Small sheet-metal shops, farm workshops and schools need to cut steel sheet where there is no power and no room for a floor machine. They need a hand-operated bench shear for plate and sheet. One person places the sheet with both hands, so the raised handle must stay where it is left. Many cuts are longer than one stroke, so both halves of the sheet must be able to move on past the machine without being bent.

The shear stays bolted to a bench beside a walkway, in an unheated room with dust, swarf and oily hands. Edges are resharpened by the owner, who must be able to restore the right clearance between them with ordinary hand tools.

The maker is a hand-tool firm with a small foundry and machine shop. It has no budget for press tools or metal moulds, and one fitter assembles each unit without scraping or shimming.

| Target or limit | Value |
|---|---|
| Yearly volume | 3,000 |
| Material to cut | mild steel sheet, 1 to 3 mm |
| Cut in one stroke, 3 mm sheet | at least 100 mm |
| Pull at the handle, 3 mm sheet, sharp edges | 450 N at most |
| Life, strokes in 3 mm sheet | 100,000 |
| Size on the bench between jobs | 400 x 150 x 200 mm at most (length, width, height) |
| Longest item in the carton | 600 mm |
| Mass, complete | 10 kg at most |
| Bench fixing | M10 bolts |
| Works cost | 60 euros at most |

## Design

**What 3 mm sheet asks of an arm**

1. **Cutting force.** An inclined edge cuts only a short triangle of sheet at a time. With a shear strength of 300 MPa and 13.5° between the edges, the force is 3² × 300 / (2 tan 13.5°) = 5.6 kN. I add 20% for dull edges, which gives 6.75 kN, and place it 15 mm from the blade's tip, where it strains the frame most. Harder sheet is covered by 8.1 kN at mid blade.

2. **Cutting angle.** At 10° the sharp force would be 7.7 kN, and the pull would pass 450 N. Much above 15° the sheet slides out: with friction of 0.15 at both edges it holds only to about 17°. A straight edge on a swinging blade loses angle as it closes, so the upper edge is an arc of 525 mm radius. Averaged through 3 mm of sheet, the angle then stays between about 13.5° and 15°.

**Getting the force from a short handle**

3. **Linkage.** A handle fixed straight to the blade, cutting only 100 mm from its pivot, would need 5.6 × 100 / 0.45 = 1,250 mm, twice the carton's limit. A pinion and toothed quadrant would be short enough. But the dull 6.75 kN on one module 4 tooth, 9.6 mm wide, gives 6,750 / (9.6 × 4 × 0.35) = 500 MPa, so it needs cut and hardened teeth, which cost more than plain links. I choose a lever that pushes the blade's front end through two plain links. They come into line with the lever's crank late in the stroke, which raises the force as the cut moves away from the blade's pivot.

4. **Handle.** The lever ends in a short stub, and a loose 500 mm tube slips over it. With the tube on, the shear is over 700 mm long, so a fixed handle would break the bench limit. The hand pulls 40 mm from the tube's end, 523 mm from the lever's pivot. The leverage is lowest about 140 mm along the lower blade: 523/159 × 178/38.5 = 15:1. That makes 370 N, and about 395 N with friction. A 400 mm tube would need about 490 N.

**Letting both halves of the sheet pass**

5. **Frame layout.** A plain C-frame has its neck in the line of cut and stops the sheet there. Here the neck crosses between the two halves. The near half slides 5.5 mm above the beam that carries the lower blade. The other half is pushed down, and a 24° ramp under the arm leads it below the neck.

6. **Neck.** It is 64 mm long and on average 27 mm deep. The dull cut twists it with 6.75 kN × 206 mm = 1.39 kNm. That is about 115 MPa in shear, or 200 MPa equivalent, against a yield of 320 MPa for ductile iron 500-7. Grey iron is cheaper, but it is less stiff and would let the blades spread further.

7. **Beam and arm.** The blades also push each other apart. A flange 8 mm thick and up to 41.5 mm wide stiffens the beam sideways, low enough for the offcut to pass over it. The arm's back is 41 mm from the lower blade's cutting face near the neck and falls to 33 mm further forward, which saves mass where the moment is smaller.

**Keeping 0.2 mm between the edges**

8. **Lower blade.** It stands on a milled ledge with its foot against a land 6 mm high. Above the land the beam stands back 1.5 mm, and three M8 set screws bear on the blade's back. They tip the edge in or out, and two M8 countersunk screws clamp it. The basic gap is 0.2 mm, 7% of the thickest sheet.

9. **Pivots.** Blade and lever are both 9.6 mm thick and run on one machined face of the arm. Each turns on a bought 16 × 30 mm shoulder screw. The nut locks a hardened washer to the shoulder, so nothing is adjusted by feel. A disc spring under the head is squeezed 0.65 mm and draws the moving piece to the face with 1.85 kN.

10. **Handle that stays up.** The same spring gives 1,850 N × 0.1 × 21 mm (the mean radii of both rubbing faces together) = 3.9 Nm of friction. The tube alone needs 0.62 kg × 9.81 × 0.313 m = 1.9 Nm, and all the weights about 2.2 Nm. No return spring is needed. But wear leaves only 2.7 Nm, too little to hold a blade above the hands that place the sheet. So a catch holds the raised blade, and the lever with it, however worn the faces are, until a hand frees it. It is a bought index plunger, screwed into the arm from behind. Its sprung pin drops into a hole in the blade 1° before the upper stop, so that the tolerance of the lever's cast eye can't keep it out. Someone may pull 450 N without freeing it, which puts 450 × 0.523 × 4.0 / 0.108 = 8.7 kN on the pin. Bent 3 mm from its sleeve, a hardened 8 mm pin bears that at 520 MPa; a 6 mm pin would see about 1,230 MPa.

11. **Stops.** A flat under the lever lands on the blade's back just after the links pass centre. Opening ends when the blade's back meets the lever's eye, after 15° of blade and 79° of lever.

**Making it without press tools or metal moulds**

- Frame: ductile iron, sand cast on its side with one core; soles, ledge, land, running face and the recesses for springs and catch milled; painted. It needs 1° of draft, and 2.5 mm of stock on the soles and the running face.
- Lever: 42CrMo4, sand cast with the parting along the stub, faced, drilled, quenched and tempered, bores ground, painted. At 480 N the stub's root bears 221 Nm / 728 mm³ = 300 MPa before any notch effect, too close to ductile iron's yield.
- Blades: O1 tool steel, sawn from round-edged flat, machined, oil hardened to 57 HRC, ground and blackened. Both have wedges of 82°.
- Links: 6 mm S235 plate, laser cut with small holes, then reamed; painted.
- Link pins: 16MnCr5, turned, case hardened, ground and copper plated.
- Tube: S355, 25 × 2.2 mm, sawn, chamfered and painted.
- Bought: shoulder screws, disc springs, washers, lock nuts, blade screws and nuts, set screws, retaining rings, index plunger.

**Order of assembly**

1. Start the three gap screws in the beam.
2. Slide the lower blade in from the front, put its screws through from the cutting face and fit the nuts.
3. Join upper blade, lever and links with the two pins, greased, and four retaining rings.
4. Slide this linkage in from the front along the arm's face.
5. Put a disc spring on each pivot screw and push it through from behind the arm. Fit washers and lock nuts, and tighten them on the shoulders. With the blade down, screw the catch in from behind until its nut is tight in its recess.
6. Set the gap with a feeler, clamp the lower blade and make a test cut.
7. Pack the tube loose.

**Check against the brief**

| Target | Verdict |
|---|---|
| 3,000 a year | Not shown: sand moulds, laser cutting and bar stock suit it, but the hours per unit must be worked out against what foundry, machine shop and fitter can give |
| 1 to 3 mm sheet | To be tested, with the gap set to suit |
| 100 mm a stroke | Met: about 107 mm in 3 mm sheet with the blade resting on its catch, but the last 15 mm is rougher |
| 450 N pull, sharp | To be tested; estimated at about 395 N at the worst place |
| 100,000 strokes | To be tested; the frame is estimated at 220,000 or more with dull edges near the tip |
| Handle stays up | To be tested, new and worn; 3.9 Nm against 2.2 Nm, falling to about 2.7 Nm with wear; the catch, which needs no friction, has yet to be tried |
| Both halves pass unbent | Missed: the near half does, but the ramp bends the other after about 40 mm of feed a stroke, which is hard work in wide 3 mm sheet |
| Clearance restored with hand tools | Met: set screws and two clamp screws, turned with 4 and 5 mm hexagon keys and a 13 mm spanner |
| One fitter, no scraping or shimming | Met: the set screws correct the gap, with 1.5 mm of room behind the blade |
| Beside a walkway | Open: the tube comes off, but nothing locks the closed lever; a padlock eye between lever and arm must be added |
| Unheated room, dust, swarf, oily hands | To be tested; running faces and catch have no seal against swarf, so a cover or a cleaning interval must be settled first |
| 400 × 150 × 200 mm | Met: 328 × 133 × 176 mm, closed and without the tube |
| 600 mm in the carton | Met: 500 mm |
| 10 kg | Met: about 8.4 kg |
| M10 bench bolts | Met: three open slots, 12 mm wide at the mouth |
| 60 euros | Not costed; served by bought pivots, laser-cut links, blades from flat bar and no return spring; the catch adds to it; bought parts, material and hours have still to be added up |

**Weak spots**

- A wide 3 mm offcut runs free for only about 40 mm of feed a stroke. Beyond that the ramp has to bend it. Trimmings under 12 mm wide miss the ramp and must curl down by themselves. A higher passage would need a thinner neck, and none is thin enough: after a full stroke's feed it stands about 70 mm behind the cut's end, and over that length 3 mm sheet springs only 70² × 235 / (3 × 210,000) = 1.8 mm before it stays bent. Before release the layout must change so that both halves stay level, for instance with two lower blades that cut out a strip as wide as an upright neck, and pull, strength, length and mass must be worked out anew. The model still has the single lower blade and the ramp.
- Under a dull cut near the tip, the gap may open by up to 0.47 mm. This is what roughens the end of the cut. The new layout must therefore also have a stiffer neck and beam.
- The same cut strains the rear gap screw's hole most, beyond its fatigue limit, so its life is finite there.
- With dull edges the pull rises to about 480 N, and the stub's root works at about its fatigue limit.

design.py (build123d, millimetres) builds the pieces and their assembly, and ends with product, the parts list, where each made piece names the folder of its shop programs. Its other words: bodies: what moves as one, the first standing still; joins: how the copies of a body hold; joints: a tree, each at 0 in the pose drawn; holds_by: the pair that keeps a setting, or hand, or load; flexible: thin and springy; stops: copies that meet at the end of a range; loops: pins that close a linkage; order: each copy with the way it comes from, and how far; show: about six seconds of the product at work; stands: false if it is held, hung or bolted down; mounted: what a wall, door or bench holds; beside: lies by the product; yearly: how many are made in a year; spec: the ratings, loads, sizes and flows of such a product.

FILE: design.py
"""Bench lever shear for steel sheet to 3 mm: cast frame, toggle lever, loose extension tube."""
from math import acos, asin, atan2, degrees, radians, sqrt, tan

from build123d import *


# x runs along the lower blade from its rear end, y = 0 is its cutting face. Pairs are (x, z).
BLADE_PIVOT, LEVER_PIVOT = (-17, 88), (105, 157)
GAP = 0.2  # between the blades, 7% of the thickest sheet
PLAY, SIDE_PLAY = 0.06, 0.25  # of the link pins; each side of a link, for paint and the plate's tolerance
PIVOT_BORE, PIN_BORE = 16, 10

# Pivots: each nut locks its washer to the shoulder of an ISO 7379 screw, and a disc spring under the head draws blade or lever onto the guide
SHANK_D, SHANK_L, THREAD_L, BOLT_HEAD = 15.95, 30, 18, (24, 11)  # 16 f9 x 30, M12
WASHER_D, WASHER_T = (13, 19), 1.5  # DIN 988 hardened support washer, covered by the nut
SPRING_D, SPRING_T, SPRING_H = (16.3, 31.5), 1.25, 1.5  # DIN 2093 B31.5, 2.15 high when free: 1.85 kN
SPRING_SEAT = 33  # its recess in the arm's back

BAR_T, BAR_R, BLADE_T = 10, 3, 9.6
UPPER_BAR, LOWER_BAR = 65, 40
RAKE = 8  # bevel of both edges, which leaves a wedge of 82 degrees
LOWER_L, LOWER_H = 180, 35
SCREW_X, SCREW_Z, SCREW_HOLE = (39, 128), 39, 9
SINK_D, HEAD_D = 18.5, 17.92  # sinks an ISO 10642 M8 head under the cutting face
UPPER_REAR, UPPER_FRONT, UPPER_BACK = -16, 208, 17.5  # from the blade's pivot
HEEL_TOP, HEEL_X = -9, 38
EDGE_R, EDGE_LOW = 525, (70, -43)  # the curve keeps the cutting angle at about 13 to 15 degrees over most of the cut

# Frame
DRAFT, STOCK, EDGE, FILLET = 1, 2.5, 2, 3
NEAR_Y, PARTING_Y, WEB_Y = -28, -3.5, 12  # the beam's far face is the parting
BACK_Y, SWELL_Y, BACK_R = 33, 41, 5  # the arm's back swells toward the throat
SWELL_ANGLE, SWELL = 60, (60, 105)  # the way up the arm, and where along it the swell begins and ends to fall
KEEL = [(PARTING_Y, 5), (-16, 5.5), (-26, 17), (PARTING_Y, 17)]  # (y, z) of the rib under the beam
SEAT_Y, GUIDE_Y = -BLADE_T, GAP + BLADE_T
BEAM_REAR, BEAM_LOW, BEAM_TOP, BEAM_CORNER = -73, 15, 57.5, 9
LEDGE_Z, LAND_Z, LAND_REAR = 28, 34, 14  # the lower blade stands on a ledge, with its foot against a low land
RELIEF_Y = SEAT_Y - 1.5  # above the land the beam stands back, so that the gap can be set both ways
GAP_SCREW_Z, GAP_SCREW_PITCH, GAP_SCREW_L = 50, 67.5, 16  # M8 set screws bear the lower blade's back
GAP_SCREW_X = [LOWER_L / 2 + i * GAP_SCREW_PITCH for i in (-1, 0, 1)]
BOSS_R, ARM_R, THROAT_X = 19.5, 11, -9
NECK_R, FLARE_R = 6, 10  # where the neck flares into the arm above, and into the beam below
THROAT_Z = 20  # the throat's floor lies under that flare
ARM_TOP = [(BEAM_REAR, 62), (-67, 80), (-26, 122), (30, 141), (LEVER_PIVOT[0], 144)]
RAMP, RAMP_TOP, NECK_Z = 24, (70, 68), (27, 35)  # from over the sheet, the arm's underside leads the offcut down past the neck, which is deepest just behind the throat
RAMP_FOOT = (RAMP_TOP[0] - (RAMP_TOP[1] - NECK_Z[0]) / tan(radians(RAMP)), NECK_Z[0])
ARM_UNDER = [(119, 146), (116, 116), (163, 74), RAMP_TOP, RAMP_FOOT, (BEAM_REAR, NECK_Z[1])]  # its nose backs the blade under the far link
GUIDE = [(-38, 70), (160, 70), (160, 180), (82, 180), (82, 146), (-38, 102)]  # raised face that blade and lever run on
FOOT_X, FOOT_W, FOOT_L = (-32, 147), 33.5, 57.5
TOE_T, ROOT_T, TOE_R = 9, 12, 4
PAD_L, RELIEF = 19, 6  # behind the toe's pad the sole rises at this angle
SLOT_W, SLOT_L = 12, 18  # for M10 bench bolts
FAR_FOOT_X, FAR_FOOT_L, FAR_HEEL = 50, 65, (14, 16, 2.5)  # third foot, under the centre of weight; its heel lies in the flange and its bolt stands clear of the arm
FLANGE = [(-44, PARTING_Y), (-5, 38), (40, 38), (125, PARTING_Y)]  # (x, y) of the flange that holds the beam against the cut's side thrust
FLANGE_Z, FLANGE_T, FLANGE_R = 12.5, 8, 30  # the offcut passes over it

# Lever: from its pivot, x along the stub
LEVER_TILT, LEVER_DRAFT = 18.5, 2
EYE_R, CRANK_ANGLE, ELBOW = 17.5, -71, (19.5, -43)
STUB_D, STUB_Y, STUB_END = 19.5, -46, 140
BAR_W, ELBOW_R = 36, 8
ROOT_R = 8  # blends the stub into its shoulders
SHOULDER, BLEND = (53, 63), (44, 90)  # where the flat narrows to the stub, and where the stub thins to the flat

# Links, pins, tube
LINK_L, LINK_W, LINK_T, LINK_TILT = 45.5, 28, 6, -42
PIN_L, GROOVE_D, GROOVE_W, RING_T = 32, 9.6, 1.1, 1  # grooves for DIN 471 10 x 1 rings
GRIP = BLADE_T + 2 * LINK_T + 4 * SIDE_PLAY
TUBE_D, TUBE_WALL, TUBE_L = 25, 2.2, 500  # slips over the stub
CHAMFER = 0.5
TUBE_AT, TUBE_TURN, TUBE_RISE = (-93, 272, 183), 46, 12

PIVOTS, HEAD_Y = (BLADE_PIVOT, LEVER_PIVOT), GAP + SHANK_L
UPPER_PIN = Vector(LEVER_PIVOT) + Vector(ELBOW).rotate(Axis.Z, LEVER_TILT)
LOWER_PIN = UPPER_PIN + Vector(LINK_L, 0).rotate(Axis.Z, LINK_TILT)
BLADE_PIN = LOWER_PIN - Vector(BLADE_PIVOT)

# Wide open, the blade's back meets the lever's eye.
span, crank = Vector(LEVER_PIVOT) - Vector(BLADE_PIVOT), UPPER_PIN - Vector(LEVER_PIVOT)
SWING = degrees(atan2(span.Y, span.X) - asin((EYE_R + UPPER_BACK) / span.length))
reach = BLADE_PIN.rotate(Axis.Z, SWING) - span
LIFT = crank.get_angle(reach) + degrees(acos((crank.length**2 + reach.length**2 - LINK_L**2) / (2 * crank.length * reach.length)))

# Catch: an index plunger in the arm, whose pin drops into the raised blade 1 degree before that stop
CATCH, CATCH_Y = (91, 98), HEAD_Y - SPRING_H  # its recess is as deep as the springs'
CATCH_PIN, CATCH_SLEEVE = 8, (16, 18)  # M16x1.5, and its length below the lock nut
CATCH_HOLE = (Vector(CATCH) - Vector(BLADE_PIVOT)).rotate(Axis.Z, 1 - SWING)


def side(y):
    """The upright plane at y, facing the near side."""
    return Plane.XZ.offset(-y)


def edge_y(x):
    """Height of the upper cutting edge, from the blade's pivot."""
    return EDGE_LOW[1] + EDGE_R - sqrt(EDGE_R**2 - (x - EDGE_LOW[0]) ** 2)


def foot(length, heel, heel_top, heel_r=FILLET + 1):
    """A slotted foot as cast, from the parting toward -y."""
    lean = length * tan(radians(DRAFT))
    with BuildPart() as part:
        with BuildSketch(Plane.YZ) as profile:
            Polygon((0, heel_top), (-heel, heel_top - 1), (-heel, ROOT_T), (-length, TOE_T), (-length, lean - STOCK), (0, -STOCK), align=None)
            fillet(profile.vertices().sort_by_distance((-heel, ROOT_T))[0], heel_r)
        extrude(amount=FOOT_W, both=True)
        with BuildSketch(Plane.XY.offset(-STOCK)) as plan:
            Polygon((FOOT_W / 2, 0), (-FOOT_W / 2, 0), (lean - FOOT_W / 2, -length), (FOOT_W / 2 - lean, -length), align=None)
            with Locations((0, -length)):
                Trapezoid(SLOT_W, SLOT_L, 90 - DRAFT, align=(Align.CENTER, Align.MIN), mode=Mode.SUBTRACT)
            fillet(plan.vertices().group_by(Axis.Y)[1], SLOT_W / 2 - 0.5)
            fillet(plan.vertices().group_by(Axis.Y)[0], TOE_R)
        extrude(amount=heel_top + STOCK, mode=Mode.INTERSECT)
        top = part.faces().sort_by_distance((0, -heel - 8, ROOT_T))[0]
        fillet([e for e in top.edges() if e.center().Y < -heel - 6], EDGE)
    return part.part


def arm_outline():
    with BuildSketch() as outline:
        Polygon(*reversed(ARM_TOP + ARM_UNDER), align=None)
        with Locations(LEVER_PIVOT):
            Circle(BOSS_R)
        fillet([v for v in outline.vertices() if v.Y < LEVER_PIVOT[1] - 1], ARM_R)
    return outline.sketch


def guide_pad():
    """The raised face of the arm, with its machining stock."""
    with BuildPart() as margin:
        with BuildSketch(side(WEB_Y)):
            Circle(2 * LOWER_L)
            Polygon(*GUIDE, align=None, mode=Mode.SUBTRACT)
        extrude(amount=2 * FILLET)
        fillet(margin.edges().filter_by(GeomType.LINE).group_by(Axis.Y)[-1], EDGE)
    with BuildPart() as pad:
        with BuildSketch(side(WEB_Y)):
            add(arm_outline())
            offset(amount=-EDGE)
        extrude(amount=WEB_Y - GUIDE_Y + STOCK, taper=5 * DRAFT)
        add(margin.part, mode=Mode.SUBTRACT)
    return pad.part


def throat():
    """The room between beam and arm: round at the neck, and rising to the land."""
    with BuildPart() as room:
        with BuildSketch(Plane.XY.offset(THROAT_Z)):
            with Locations((THROAT_X, RELIEF_Y)):
                SlotOverall(2 * LOWER_L, WEB_Y - RELIEF_Y, align=Align.MIN)
        extrude(amount=BEAM_TOP)
        with BuildSketch(side(WEB_Y)):
            Polygon((LAND_REAR, THROAT_Z), (2 * LOWER_L, THROAT_Z), (2 * LOWER_L, LAND_Z), (LAND_REAR + LAND_Z - THROAT_Z, LAND_Z), align=None)
        extrude(amount=WEB_Y - RELIEF_Y, mode=Mode.SUBTRACT)
        fillet([e for e in room.edges().filter_by(Axis.Y) if e.center().Z <= LAND_Z and e.center().X < LOWER_L], NECK_R)
        fillet(room.edges().sort_by_distance((THROAT_X, 0, THROAT_Z))[0], FILLET)
    return room.part


def arm():
    """Neck and arm as cast, from the parting toward the far side."""
    with BuildPart() as part:
        with BuildSketch(side(PARTING_Y)):
            add(arm_outline())
        extrude(amount=PARTING_Y - SWELL_Y, taper=DRAFT)
        with BuildSketch(Plane.XY.rotated((0, -SWELL_ANGLE, 0))) as fall:
            Polygon((SWELL[0], SWELL_Y), (SWELL[1], BACK_Y), (2 * LOWER_L, BACK_Y), (2 * LOWER_L, 2 * SWELL_Y), (0, 2 * SWELL_Y), (0, SWELL_Y), align=None)
            fillet([v for v in fall.vertices() if round(v.X) in SWELL], 2 * BOSS_R)
        extrude(amount=LOWER_L, both=True, mode=Mode.SUBTRACT)
        fillet([e for e in part.edges().filter_by(lambda e: e.bounding_box().min.Y > BACK_Y - 1) if e.center().Z > LEVER_PIVOT[1]][:1], BACK_R)
        with BuildSketch(side(PARTING_Y)):  # the neck flares into the beam
            Rectangle(3 * LOWER_L, 3 * LOWER_L)
        extrude(amount=STOCK)
        fillet(part.faces().filter_by(Plane.XZ).sort_by(Axis.Y)[1].inner_wires().edges(), FLARE_R)
        with BuildSketch(Plane.YZ):  # over the neck the arm is set back, and the upper blade swings there
            with Locations((WEB_Y, BEAM_TOP)):
                RectangleRounded(BACK_Y, 2 * LOWER_L, NECK_R, align=(Align.MAX, Align.MIN))
        extrude(amount=2 * LOWER_L, both=True, mode=Mode.SUBTRACT)
        split(bisect_by=side(PARTING_Y), keep=Keep.BOTTOM)
        split(bisect_by=Plane.YZ.offset(BEAM_REAR))
        add(throat(), mode=Mode.SUBTRACT)
        web = part.faces().sort_by_distance((0, WEB_Y, BLADE_PIVOT[1]))[0]
        fillet([e for e in web.edges() if e.center().Z > BEAM_TOP + 2 * NECK_R], EDGE - 0.5)
        add(guide_pad())
    return part.part


def beam():
    with BuildPart() as part:
        with BuildSketch(side(PARTING_Y)) as outline:
            with Locations((BEAM_REAR, BEAM_LOW)):
                Rectangle(LOWER_L - BEAM_REAR, BEAM_TOP - BEAM_LOW, align=Align.MIN)
            chamfer(outline.vertices().group_by(Axis.Y)[0], BEAM_CORNER)
            with Locations(*[(x, BEAM_LOW) for x in FOOT_X]):  # roots of the near feet
                Rectangle(FOOT_W - 1, 2 * TOE_T)
            fillet([v for v in outline.vertices() if BEAM_LOW <= v.Y < BEAM_TOP], FILLET + 2)
            fillet(outline.vertices().group_by(Axis.Y)[-1], FILLET)
        extrude(amount=PARTING_Y - NEAR_Y, taper=DRAFT)
        fillet(part.edges().group_by(Axis.Y)[0], EDGE)
        with BuildSketch(Plane.YZ.offset(FOOT_X[0])):
            Polygon(*reversed(KEEL), align=None)
        extrude(amount=FOOT_X[1] - FOOT_X[0])
    return part.part


def flange():
    """As cast, from the parting toward the far side; its root flares into the beam."""
    with BuildPart() as part:
        with BuildSketch(Plane.YZ.offset(FLANGE[0][0])) as section:
            with Locations((PARTING_Y, FLANGE_Z)):
                Trapezoid(FLANGE_T, SWELL_Y - PARTING_Y, 90 - DRAFT, rotation=-90, align=(Align.CENTER, Align.MIN))
                Rectangle(STOCK, 2 * FLANGE_T, align=(Align.MAX, Align.CENTER))
            fillet(section.vertices().sort_by_distance((PARTING_Y, FLANGE_Z))[:2], FILLET)
        extrude(amount=LOWER_L)
        with BuildSketch() as plan:
            Polygon(*reversed(FLANGE), align=None)
            fillet(plan.vertices().group_by(Axis.Y)[-1], FLANGE_R)
        extrude(amount=BEAM_TOP, mode=Mode.INTERSECT)
        fillet([e for e in part.edges().filter_by(Axis.Z, reverse=True) if e.center().Y > PARTING_Y + 2 * FILLET], EDGE)
    return part.part


def frame_casting():
    """Beam and near feet lie on one side of the parting; neck, arm, flange and far foot on the other."""
    with BuildPart() as casting:
        add(beam())
        add(throat(), mode=Mode.SUBTRACT)
        add(arm())
        with Locations(*[(x, PARTING_Y, 0) for x in FOOT_X]):
            add(foot(FOOT_L, PARTING_Y - NEAR_Y, BEAM_LOW + 2 * FILLET))
        with Locations(Pos(FAR_FOOT_X, PARTING_Y, 0) * Rot(Z=180)):
            add(foot(FAR_FOOT_L, *FAR_HEEL))
        fillet(casting.edges().sort_by_distance((FAR_FOOT_X, PARTING_Y, KEEL[0][1]))[0], FILLET)
        add(flange())
        fillet([casting.edges().sort_by_distance((FAR_FOOT_X + way * FOOT_W / 2, WEB_Y, FLANGE_Z - FLANGE_T / 2))[0] for way in (-1, 1)], EDGE)
    return casting.part


def make_frame():
    pad_y = PARTING_Y - FOOT_L + PAD_L
    with BuildPart() as frame:
        add(frame_casting())
        split(bisect_by=Plane.XY)
        with BuildSketch(Plane.YZ.offset(FOOT_X[0]), Plane.YZ.offset(FOOT_X[1])):  # the near feet stand on their toes
            Polygon((pad_y, 0), (0, 0), (0, -pad_y * tan(radians(RELIEF))), align=None)
        extrude(amount=FOOT_W, both=True, mode=Mode.SUBTRACT)
        with BuildSketch(side(SEAT_Y)):  # land and ledge of the lower blade
            with Locations((LAND_REAR, LEDGE_Z)):
                Rectangle(LOWER_L, SCREW_Z - LEDGE_Z, align=Align.MIN)
        extrude(amount=SEAT_Y - PARTING_Y, mode=Mode.SUBTRACT)
        with BuildSketch(side(GUIDE_Y)):
            Polygon(*GUIDE, align=None)
            offset(amount=1)
        extrude(amount=STOCK, mode=Mode.SUBTRACT)
        with Locations(side(SWELL_Y)), Locations(*[Pos(place) * Rot(X=180) for place in (*PIVOTS, CATCH)]):  # the catch's hole is tapped M16x1.5
            CounterBoreHole(PIVOT_BORE / 2, SPRING_SEAT / 2, SWELL_Y - HEAD_Y + SPRING_H)
        with BuildSketch(side(NEAR_Y)):
            with Locations(*[(x, SCREW_Z) for x in SCREW_X]):
                Circle(SCREW_HOLE / 2)
            with Locations(*[(x, GAP_SCREW_Z) for x in GAP_SCREW_X]):
                Circle(8 / 2)  # M8
        extrude(amount=NEAR_Y - SEAT_Y, mode=Mode.SUBTRACT)
    return frame.part


def lever_outline():
    crank = Vector(1, 0).rotate(Axis.Z, CRANK_ANGLE)
    flank = crank.rotate(Axis.Z, 90) * EYE_R
    top, low = STUB_Y + BAR_W / 2, STUB_Y - BAR_W / 2
    knee, elbow = flank + crank * ((top - flank.Y) / crank.Y), crank * ((low + flank.Y) / crank.Y) - flank
    stop = LEVER_PIVOT[1] - BLADE_PIVOT[1] - UPPER_BACK
    with BuildSketch() as outline:
        Polygon(flank, -flank, elbow, (SHOULDER[0], low), (SHOULDER[1], STUB_Y - STUB_D / 2 + 2), (SHOULDER[1], STUB_Y + STUB_D / 2 - 2), (SHOULDER[0], top), knee, align=None)
        Circle(EYE_R)
        with Locations(Rot(Z=-LEVER_TILT) * Pos(0, -stop)):  # this flat lands on the blade's back, just past centre
            Rectangle(2 * STUB_END, BAR_W, align=(Align.CENTER, Align.MAX), mode=Mode.SUBTRACT)
        fillet([v for v in outline.vertices() if v.X < BLEND[0] + 5 and v.Y < -EYE_R], ELBOW_R)
        fillet([v for v in outline.vertices() if v.X == SHOULDER[0]], FILLET)
    return outline.sketch


def lever_blank():
    """Parted along the stub."""
    outline = lever_outline()
    with BuildPart() as stub:
        with BuildSketch(Plane.YZ.offset(BLEND[0])):
            with Locations((STUB_Y, 0)):
                Circle(STUB_D / 2)
        extrude(amount=STUB_END - BLEND[0])
        fillet(stub.edges().sort_by(Axis.X)[-1], 1.5)
        with BuildSketch(Plane.XZ):  # the round runs out into the flat
            with BuildLine():
                crest, foot_of_blend = (BLEND[1], STUB_D / 2 + 0.1), (BLEND[0], BLADE_T / 2)
                TangentArc(crest, foot_of_blend, tangent=(-1, 0))
                Polyline(foot_of_blend, (BLEND[0], STUB_D), crest)
            make_face()
            mirror(about=Plane.XZ)
        extrude(amount=2 * BAR_W, mode=Mode.SUBTRACT)
    with BuildPart() as blank:
        extrude(outline, BLADE_T / 2, taper=LEVER_DRAFT)
        fillet(blank.edges().group_by(Axis.Z)[-1], 1)
        mirror(about=Plane.XY)
        add(stub.part)
        fillet(blank.edges().filter_by(GeomType.ELLIPSE).group_by(Axis.X)[-1], ROOT_R)
    return blank.part


def make_lever():
    with BuildPart() as lever:
        add(lever_blank())
        Hole(PIVOT_BORE / 2)
        with Locations(ELBOW):
            Hole(PIN_BORE / 2)
    return lever.part


def make_upper_blade():
    """The cutting face is z = 0."""
    lean = BLADE_T * tan(radians(RAKE))
    with BuildPart() as blade:
        with BuildSketch(Plane.YZ.offset(UPPER_REAR)):
            with Locations((UPPER_BACK, -BLADE_T / 2)):
                RectangleRounded(UPPER_BAR, BAR_T, BAR_R, align=(Align.MAX, Align.CENTER))
        extrude(amount=UPPER_FRONT - UPPER_REAR)
        with BuildSketch():
            Polygon((UPPER_REAR, UPPER_BACK), (UPPER_REAR, HEEL_TOP), (HEEL_X, edge_y(HEEL_X)), (HEEL_X, -UPPER_BAR), (UPPER_FRONT, -UPPER_BAR), (UPPER_FRONT, UPPER_BACK), align=None)
        extrude(amount=-BLADE_T, mode=Mode.INTERSECT)
        with Locations((EDGE_LOW[0], EDGE_LOW[1] + EDGE_R, -BLADE_T / 2)):
            Cone(EDGE_R - lean, EDGE_R, BLADE_T, mode=Mode.INTERSECT)
        Hole(PIVOT_BORE / 2)
        with Locations(CATCH_HOLE):
            Hole(CATCH_PIN / 2 + 0.5)
        with Locations(BLADE_PIN):
            Hole(PIN_BORE / 2)
    return blade.part


def make_lower_blade():
    """The cutting face is z = 0."""
    with BuildPart() as blade:
        with BuildSketch(Plane.YZ):
            with Locations((0, BLADE_T / 2)):
                RectangleRounded(LOWER_BAR, BAR_T, BAR_R, align=(Align.MIN, Align.CENTER))
            Polygon((0, 0), (LOWER_H, 0), (LOWER_H - BLADE_T * tan(radians(RAKE)), BLADE_T), (0, BLADE_T), align=None, mode=Mode.INTERSECT)
        extrude(amount=LOWER_L)
        with Locations(*[Pos(x, SCREW_Z - LEDGE_Z) * Rot(X=180) for x in SCREW_X]):
            CounterSinkHole(SCREW_HOLE / 2, SINK_D / 2, counter_sink_angle=90)
    return blade.part


def make_link():
    with BuildPart() as link:
        with BuildSketch():
            SlotCenterToCenter(LINK_L, LINK_W)
            with GridLocations(LINK_L, 0, 2, 1):
                Circle(PIN_BORE / 2, mode=Mode.SUBTRACT)
        extrude(amount=LINK_T)
    return link.part


def make_pin():
    with BuildPart() as pin:
        Cylinder((PIN_BORE - PLAY) / 2, PIN_L)
        chamfer(pin.edges().filter_by(GeomType.CIRCLE), CHAMFER)
        with BuildSketch(Plane.XZ):
            with GridLocations(PIN_BORE, GRIP + GROOVE_W, 1, 2):
                with Locations((GROOVE_D / 2, 0)):
                    Rectangle(1, GROOVE_W, align=(Align.MIN, Align.CENTER))
        revolve(axis=Axis.Z, mode=Mode.SUBTRACT)
    return pin.part


def make_tube():
    with BuildPart() as tube:
        with BuildSketch(Plane.YZ):
            Circle(TUBE_D / 2)
            Circle(TUBE_D / 2 - TUBE_WALL, mode=Mode.SUBTRACT)
        extrude(amount=TUBE_L / 2, both=True)
        chamfer(tube.edges().filter_by(GeomType.CIRCLE), CHAMFER)
    return tube.part


# Bought parts
def hexagon(flats, height, bore=0):
    with BuildPart() as part:
        with BuildSketch():
            RegularPolygon(flats / 2, 6, major_radius=False)
        extrude(amount=height)
        with BuildSketch(Plane.XZ) as section:
            with Locations((bore / 2, 0)):
                Rectangle(0.58 * flats - bore / 2, height, align=Align.MIN)
            chamfer(section.vertices().group_by(Axis.X)[-1], 0.08 * flats)
        revolve(axis=Axis.Z, mode=Mode.INTERSECT)
    return part.part

def make_pivot_bolt():
    """Blade and lever turn on the ground shank."""
    with BuildPart() as bolt:
        Cylinder(BOLT_HEAD[0] / 2, BOLT_HEAD[1], align=(Align.CENTER, Align.CENTER, Align.MIN))
        Cylinder(SHANK_D / 2, SHANK_L, align=(Align.CENTER, Align.CENTER, Align.MAX))
        chamfer(bolt.edges().sort_by(Axis.Z)[0], CHAMFER)
        Cylinder(12 / 2, SHANK_L + THREAD_L, align=(Align.CENTER, Align.CENTER, Align.MAX))
        chamfer([bolt.edges().sort_by(Axis.Z)[end] for end in (0, -1)], 1)
        with BuildSketch(Plane.XY.offset(BOLT_HEAD[1])):
            RegularPolygon(8 / 2, 6, major_radius=False)
        extrude(amount=-6, mode=Mode.SUBTRACT)
    return bolt.part


def make_catch():
    """With its lock nut; the lowered blade presses the pin back."""
    with BuildPart() as catch:
        add(hexagon(24, 14))  # lock nut and the sleeve's own hexagon
        Cylinder(CATCH_SLEEVE[0] / 2, CATCH_SLEEVE[1], align=(Align.CENTER, Align.CENTER, Align.MAX))
        Cylinder(CATCH_PIN / 2, CATCH_Y - GUIDE_Y, align=(Align.CENTER, Align.CENTER, Align.MAX))
        Cylinder(CATCH_PIN / 2, 21, align=(Align.CENTER, Align.CENTER, Align.MIN))
        with Locations((0, 0, 21)):  # knob
            Cylinder(31 / 2, 22, align=(Align.CENTER, Align.CENTER, Align.MIN))
        fillet(catch.edges().sort_by(Axis.Z)[-1], 2)
    return catch.part


def make_washer():
    with BuildPart() as washer:
        Cylinder(WASHER_D[1] / 2, WASHER_T, align=(Align.CENTER, Align.CENTER, Align.MIN))
        Hole(WASHER_D[0] / 2)
    return washer.part


def make_disc_spring():
    """As fitted: its inner edge bears under the bolt's head, its rim on the frame."""
    inner, outer = (d / 2 for d in SPRING_D)
    with BuildPart() as spring:
        with BuildSketch(Plane.XZ):
            Polygon((inner, 0), (outer, SPRING_H - SPRING_T), (outer, SPRING_H), (inner, SPRING_T), align=None)
        revolve(axis=Axis.Z)
    return spring.part


def make_lock_nut():
    with BuildPart() as nut:
        add(hexagon(18, 10.8))
        Cylinder(16.9 / 2, 14.4, align=(Align.CENTER, Align.CENTER, Align.MIN))
        fillet(nut.edges().sort_by(Axis.Z)[-1], 1.2)
        with Locations((0, 0, 14.4)):  # the collar is rolled over the nylon ring
            CounterBoreHole(12 / 2, 14 / 2, 0.8)
    return nut.part


def make_blade_screw():
    with BuildPart() as screw:
        with BuildSketch(Plane.XZ):
            Polygon((0, 0), (0, -40), (3.2, -40), (4, -39.2), (4, 4 - HEAD_D / 2), (HEAD_D / 2, 0), align=None)
        revolve(axis=Axis.Z)
        with BuildSketch():
            RegularPolygon(5 / 2, 6, major_radius=False)
        extrude(amount=-3, mode=Mode.SUBTRACT)
    return screw.part

def make_gap_screw():
    with BuildPart() as screw:
        Cylinder(8 / 2, GAP_SCREW_L, align=(Align.CENTER, Align.CENTER, Align.MAX))
        chamfer(screw.edges().sort_by(Axis.Z)[0], 0.6)
        with BuildSketch():
            RegularPolygon(4 / 2, 6, major_radius=False)
        extrude(amount=-5, mode=Mode.SUBTRACT)
    return screw.part


def make_ring():
    with BuildPart() as ring:
        with BuildSketch():
            with Locations((-0.4, 0)):
                Circle(GROOVE_D / 2 + 1.4)
            with GridLocations(0, 3.8, 1, 2), Locations((6, 0)):
                Circle(1.6)
                Circle(0.75, mode=Mode.SUBTRACT)
            Circle(GROOVE_D / 2, mode=Mode.SUBTRACT)
            Rectangle(PIN_BORE, 1, align=(Align.MIN, Align.CENTER), mode=Mode.SUBTRACT)
        extrude(amount=RING_T)
    return ring.part


def at(point, y, turn=0):
    """Stands a piece at (x, z) with its own z toward the near side."""
    x, z = tuple(point)[:2]
    return Pos(x, y, z) * Rot(X=90) * Rot(Z=turn)


MID_Y = GAP + BLADE_T / 2
RING_Y = [MID_Y + (RING_T + way * (GRIP + GROOVE_W)) / 2 for way in (-1, 1)]
PINS, FLIP = (UPPER_PIN, LOWER_PIN), Rot(X=180)

if __name__ == "__main__":
    link, pin, ring, lock_nut = make_link(), make_pin(), make_ring(), make_lock_nut()
    bolt, spring, washer = make_pivot_bolt(), make_disc_spring(), make_washer()
    screw, nut, gap_screw = make_blade_screw(), hexagon(13, 6.8, 8), make_gap_screw()
    assembly = Compound(children=[
        Location() * make_frame(),  # Frame-1
        at((0, LEDGE_Z), 0) * make_lower_blade(),  # Lower blade-1
        at(BLADE_PIVOT, GAP) * make_upper_blade(),  # Upper blade-1
        at(LEVER_PIVOT, MID_Y, LEVER_TILT) * make_lever(),  # Lever-1
        *[at((UPPER_PIN + LOWER_PIN) / 2, y, LINK_TILT) * link for y in (GAP - SIDE_PLAY, GUIDE_Y + SIDE_PLAY + LINK_T)],  # Link
        *[at(p, MID_Y) * pin for p in PINS],  # Link pin
        *[at(p, y, 130) * ring for y in RING_Y for p in PINS],  # Retaining ring
        at(BLADE_PIVOT, HEAD_Y) * FLIP * bolt,  # Blade bolt-1
        at(LEVER_PIVOT, HEAD_Y) * FLIP * bolt,  # Lever bolt-1
        *[at(p, HEAD_Y) * spring for p in PIVOTS],  # Disc spring
        *[at(p, GAP) * washer for p in PIVOTS],  # Thrust washer
        *[at(p, GAP - WASHER_T, 15) * lock_nut for p in PIVOTS],  # Lock nut
        *[at((x, SCREW_Z), (HEAD_D - SINK_D) / 2) * FLIP * screw for x in SCREW_X],  # Blade screw
        *[at((x, SCREW_Z), NEAR_Y) * nut for x in SCREW_X],  # Blade nut
        *[at((x, GAP_SCREW_Z), SEAT_Y - GAP_SCREW_L) * gap_screw for x in GAP_SCREW_X],  # Gap screw
        at(CATCH, CATCH_Y) * FLIP * make_catch(),  # Catch-1
        Pos(TUBE_AT) * Rot(Z=TUBE_TURN) * Rot(Y=-TUBE_RISE) * make_tube(),  # Extension tube-1
    ])

def pivot(point):
    return {"at": list(at(point, MID_Y).position), "axis": [0, -1, 0]}


def copies(name, *numbers):
    return [f"{name}-{n}" for n in numbers]


RED, NEAR, FAR = "#b5201e paint", [0, -1, 0], [0, 1, 0]
BOLT = {"bought": "ISO 7379 shoulder screw 16x30, M12, 12.9 zinc flake", "material": "alloy steel 42CrMo4", "finish": "zinc steel", "grams": 98,
        "threads": [{"male": True, "d": 12, "pitch": 1.75, "from": [0, 0, -SHANK_L], "to": [0, 0, -SHANK_L - THREAD_L]}]}
SHEET_T, SHEAR_MPA, CUT_ANGLE, DULL = 3, 300, 13.5, 1.2  # mild steel, cut at the flattest place of a dull edge
CUT_FORCE, EDGE_Z = DULL * SHEET_T**2 * SHEAR_MPA / (2 * tan(radians(CUT_ANGLE))), LEDGE_Z + LOWER_H
product = {
    "name": "Bench lever shear",
    "yearly": 3000,
    "pieces": {
        "Frame": {"folder": "frame", "material": "ductile iron", "finish": RED},  # grade 500-7
        "Lever": {"folder": "lever", "material": "alloy steel 42CrMo4", "finish": RED},  # cast, quenched and tempered for the stub's stress
        "Upper blade": {"folder": "upper_blade", "material": "tool steel O1", "finish": "blackened steel"},
        "Lower blade": {"folder": "lower_blade", "material": "tool steel O1", "finish": "blackened steel"},
        "Link": {"folder": "link", "material": "mild steel S235", "finish": RED},
        "Link pin": {"folder": "link_pin", "material": "case-hardening steel 16MnCr5", "finish": "copper"},
        "Extension tube": {"folder": "extension_tube", "material": "structural steel S355", "finish": RED},
        "Blade bolt": BOLT,
        "Lever bolt": BOLT,
        "Disc spring": {"bought": "DIN 2093 B31.5 disc spring 31.5x16.3x1.25, free height 2.15", "material": "spring steel", "finish": "blackened steel", "grams": 5.6},
        "Thrust washer": {"bought": "DIN 988 support washer 13x19x1.5, hardened", "material": "spring steel", "finish": "blackened steel", "grams": 1.8},
        "Lock nut": {"bought": "ISO7040 M12"},
        "Catch": {"bought": "index plunger M16x1.5 with lock nut, hardened 8 mm pin", "material": "alloy steel 42CrMo4", "finish": "blackened steel", "grams": 100,
                  "threads": [{"male": True, "d": CATCH_SLEEVE[0], "pitch": 1.5, "from": [0, 0, 0], "to": [0, 0, -CATCH_SLEEVE[1]]}]},
        "Blade screw": {"bought": "ISO10642 M8x40", "finish": "zinc steel"},
        "Blade nut": {"bought": "ISO4032 M8"},
        "Gap screw": {"bought": "ISO4026 M8x16", "finish": "blackened steel"},
        "Retaining ring": {"bought": "DIN 471 retaining ring 10x1", "material": "spring steel", "finish": "blackened steel", "grams": 0.4, "flexible": True},
    },
    "bodies": {"frame": ["Frame-1"], "lever": ["Lever-1"], "blade": ["Upper blade-1"],
               "links": copies("Link", 1, 2) + copies("Link pin", 1, 2) + copies("Retaining ring", 1, 2, 3, 4)},
    "joins": [[f"Retaining ring-{n + 1}", f"Link pin-{n % 2 + 1}", "snap"] for n in range(4)],
    # Oiled, the lever's eye holds 3.9 Nm between boss and washer; the weight of tube, lever and blade gives 2.2 at most
    "joints": [
        {"name": "lever", "type": "hinge", "on": "frame", "moves": "lever", **pivot(LEVER_PIVOT), "range": [0, LIFT], "holds_by": ["Thrust washer-2", "Lever-1"]},
        {"name": "blade", "type": "hinge", "on": "frame", "moves": "blade", **pivot(BLADE_PIVOT)},
        {"name": "links", "type": "hinge", "on": "lever", "moves": "links", **pivot(UPPER_PIN)},
    ],
    "loops": [{"between": ["links", "blade"], **pivot(LOWER_PIN)}],
    "stops": [{"joint": "lever", "at": angle, "between": ["Lever-1", "Upper blade-1"]} for angle in (0, LIFT)],
    "order": [
        {"put": ["Frame-1"]},
        {"put": copies("Gap screw", 1, 2, 3), "from": NEAR, "travel": 25},
        {"put": ["Lower blade-1"], "from": [1, 0, 0], "travel": 190},
        {"put": copies("Blade screw", 1, 2), "from": FAR, "travel": 75},
        {"put": copies("Blade nut", 1, 2), "from": NEAR, "travel": 20},
        {"group": "linkage", "steps": [
            {"put": ["Link-2"]},
            {"put": copies("Link pin", 1, 2), "from": NEAR, "travel": 40},
            {"put": copies("Retaining ring", 3, 4), "from": FAR, "travel": 10},
            {"put": ["Upper blade-1"], "from": NEAR, "travel": 30},
            {"put": ["Lever-1"], "from": NEAR, "travel": 35},
            {"put": ["Link-1"], "from": NEAR, "travel": 20},
            {"put": copies("Retaining ring", 1, 2), "from": NEAR, "travel": 10},
        ]},
        {"put": ["@linkage"], "from": [1, 0, 0], "travel": 230},
        {"group": "blade pivot", "steps": [{"put": ["Blade bolt-1"]}, {"put": ["Disc spring-1"], "from": NEAR, "travel": 55}]},
        {"group": "lever pivot", "steps": [{"put": ["Lever bolt-1"]}, {"put": ["Disc spring-2"], "from": NEAR, "travel": 55}]},
        {"put": ["@blade pivot"], "from": FAR, "travel": 65},
        {"put": ["@lever pivot"], "from": FAR, "travel": 65},
        {"put": copies("Thrust washer", 1, 2), "from": NEAR, "travel": 25},
        {"put": copies("Lock nut", 1, 2), "from": NEAR, "travel": 25},
        {"put": ["Catch-1"], "from": FAR, "travel": 45},
        {"put": ["Extension tube-1"], "from": [0, 0, 1], "travel": 50},
    ],
    "show": [{"move": {"lever": angle}, "seconds": 1.5} for angle in (LIFT, 0, LIFT, 0)],
    "stands": False,
    "mounted": ["Frame-1"],
    "beside": ["Extension tube-1"],  # in use it is slipped over the stub, up to the shoulder, and moves with the lever
    "spec": {
        "grams": 8400,
        "work": [{"drive": "lever", "by": "arm", "out": "blade", "travel": SWING}],
        "loads": [{"joint": "lever", "newton_metres": 250},  # 480 N on the tube, 40 from its end: the dull cut with all friction
                  {"on": "Lower blade-1", "newtons": CUT_FORCE, "way": [0, 0, -1], "at": [LOWER_L - 15, 0, EDGE_Z]},  # that cut near the blade's tip
                  {"on": "Lower blade-1", "newtons": 8100, "way": [0, 0, -1], "at": [LOWER_L / 2, 0, EDGE_Z]}],  # the same pull on harder sheet, at mid blade
    },
}
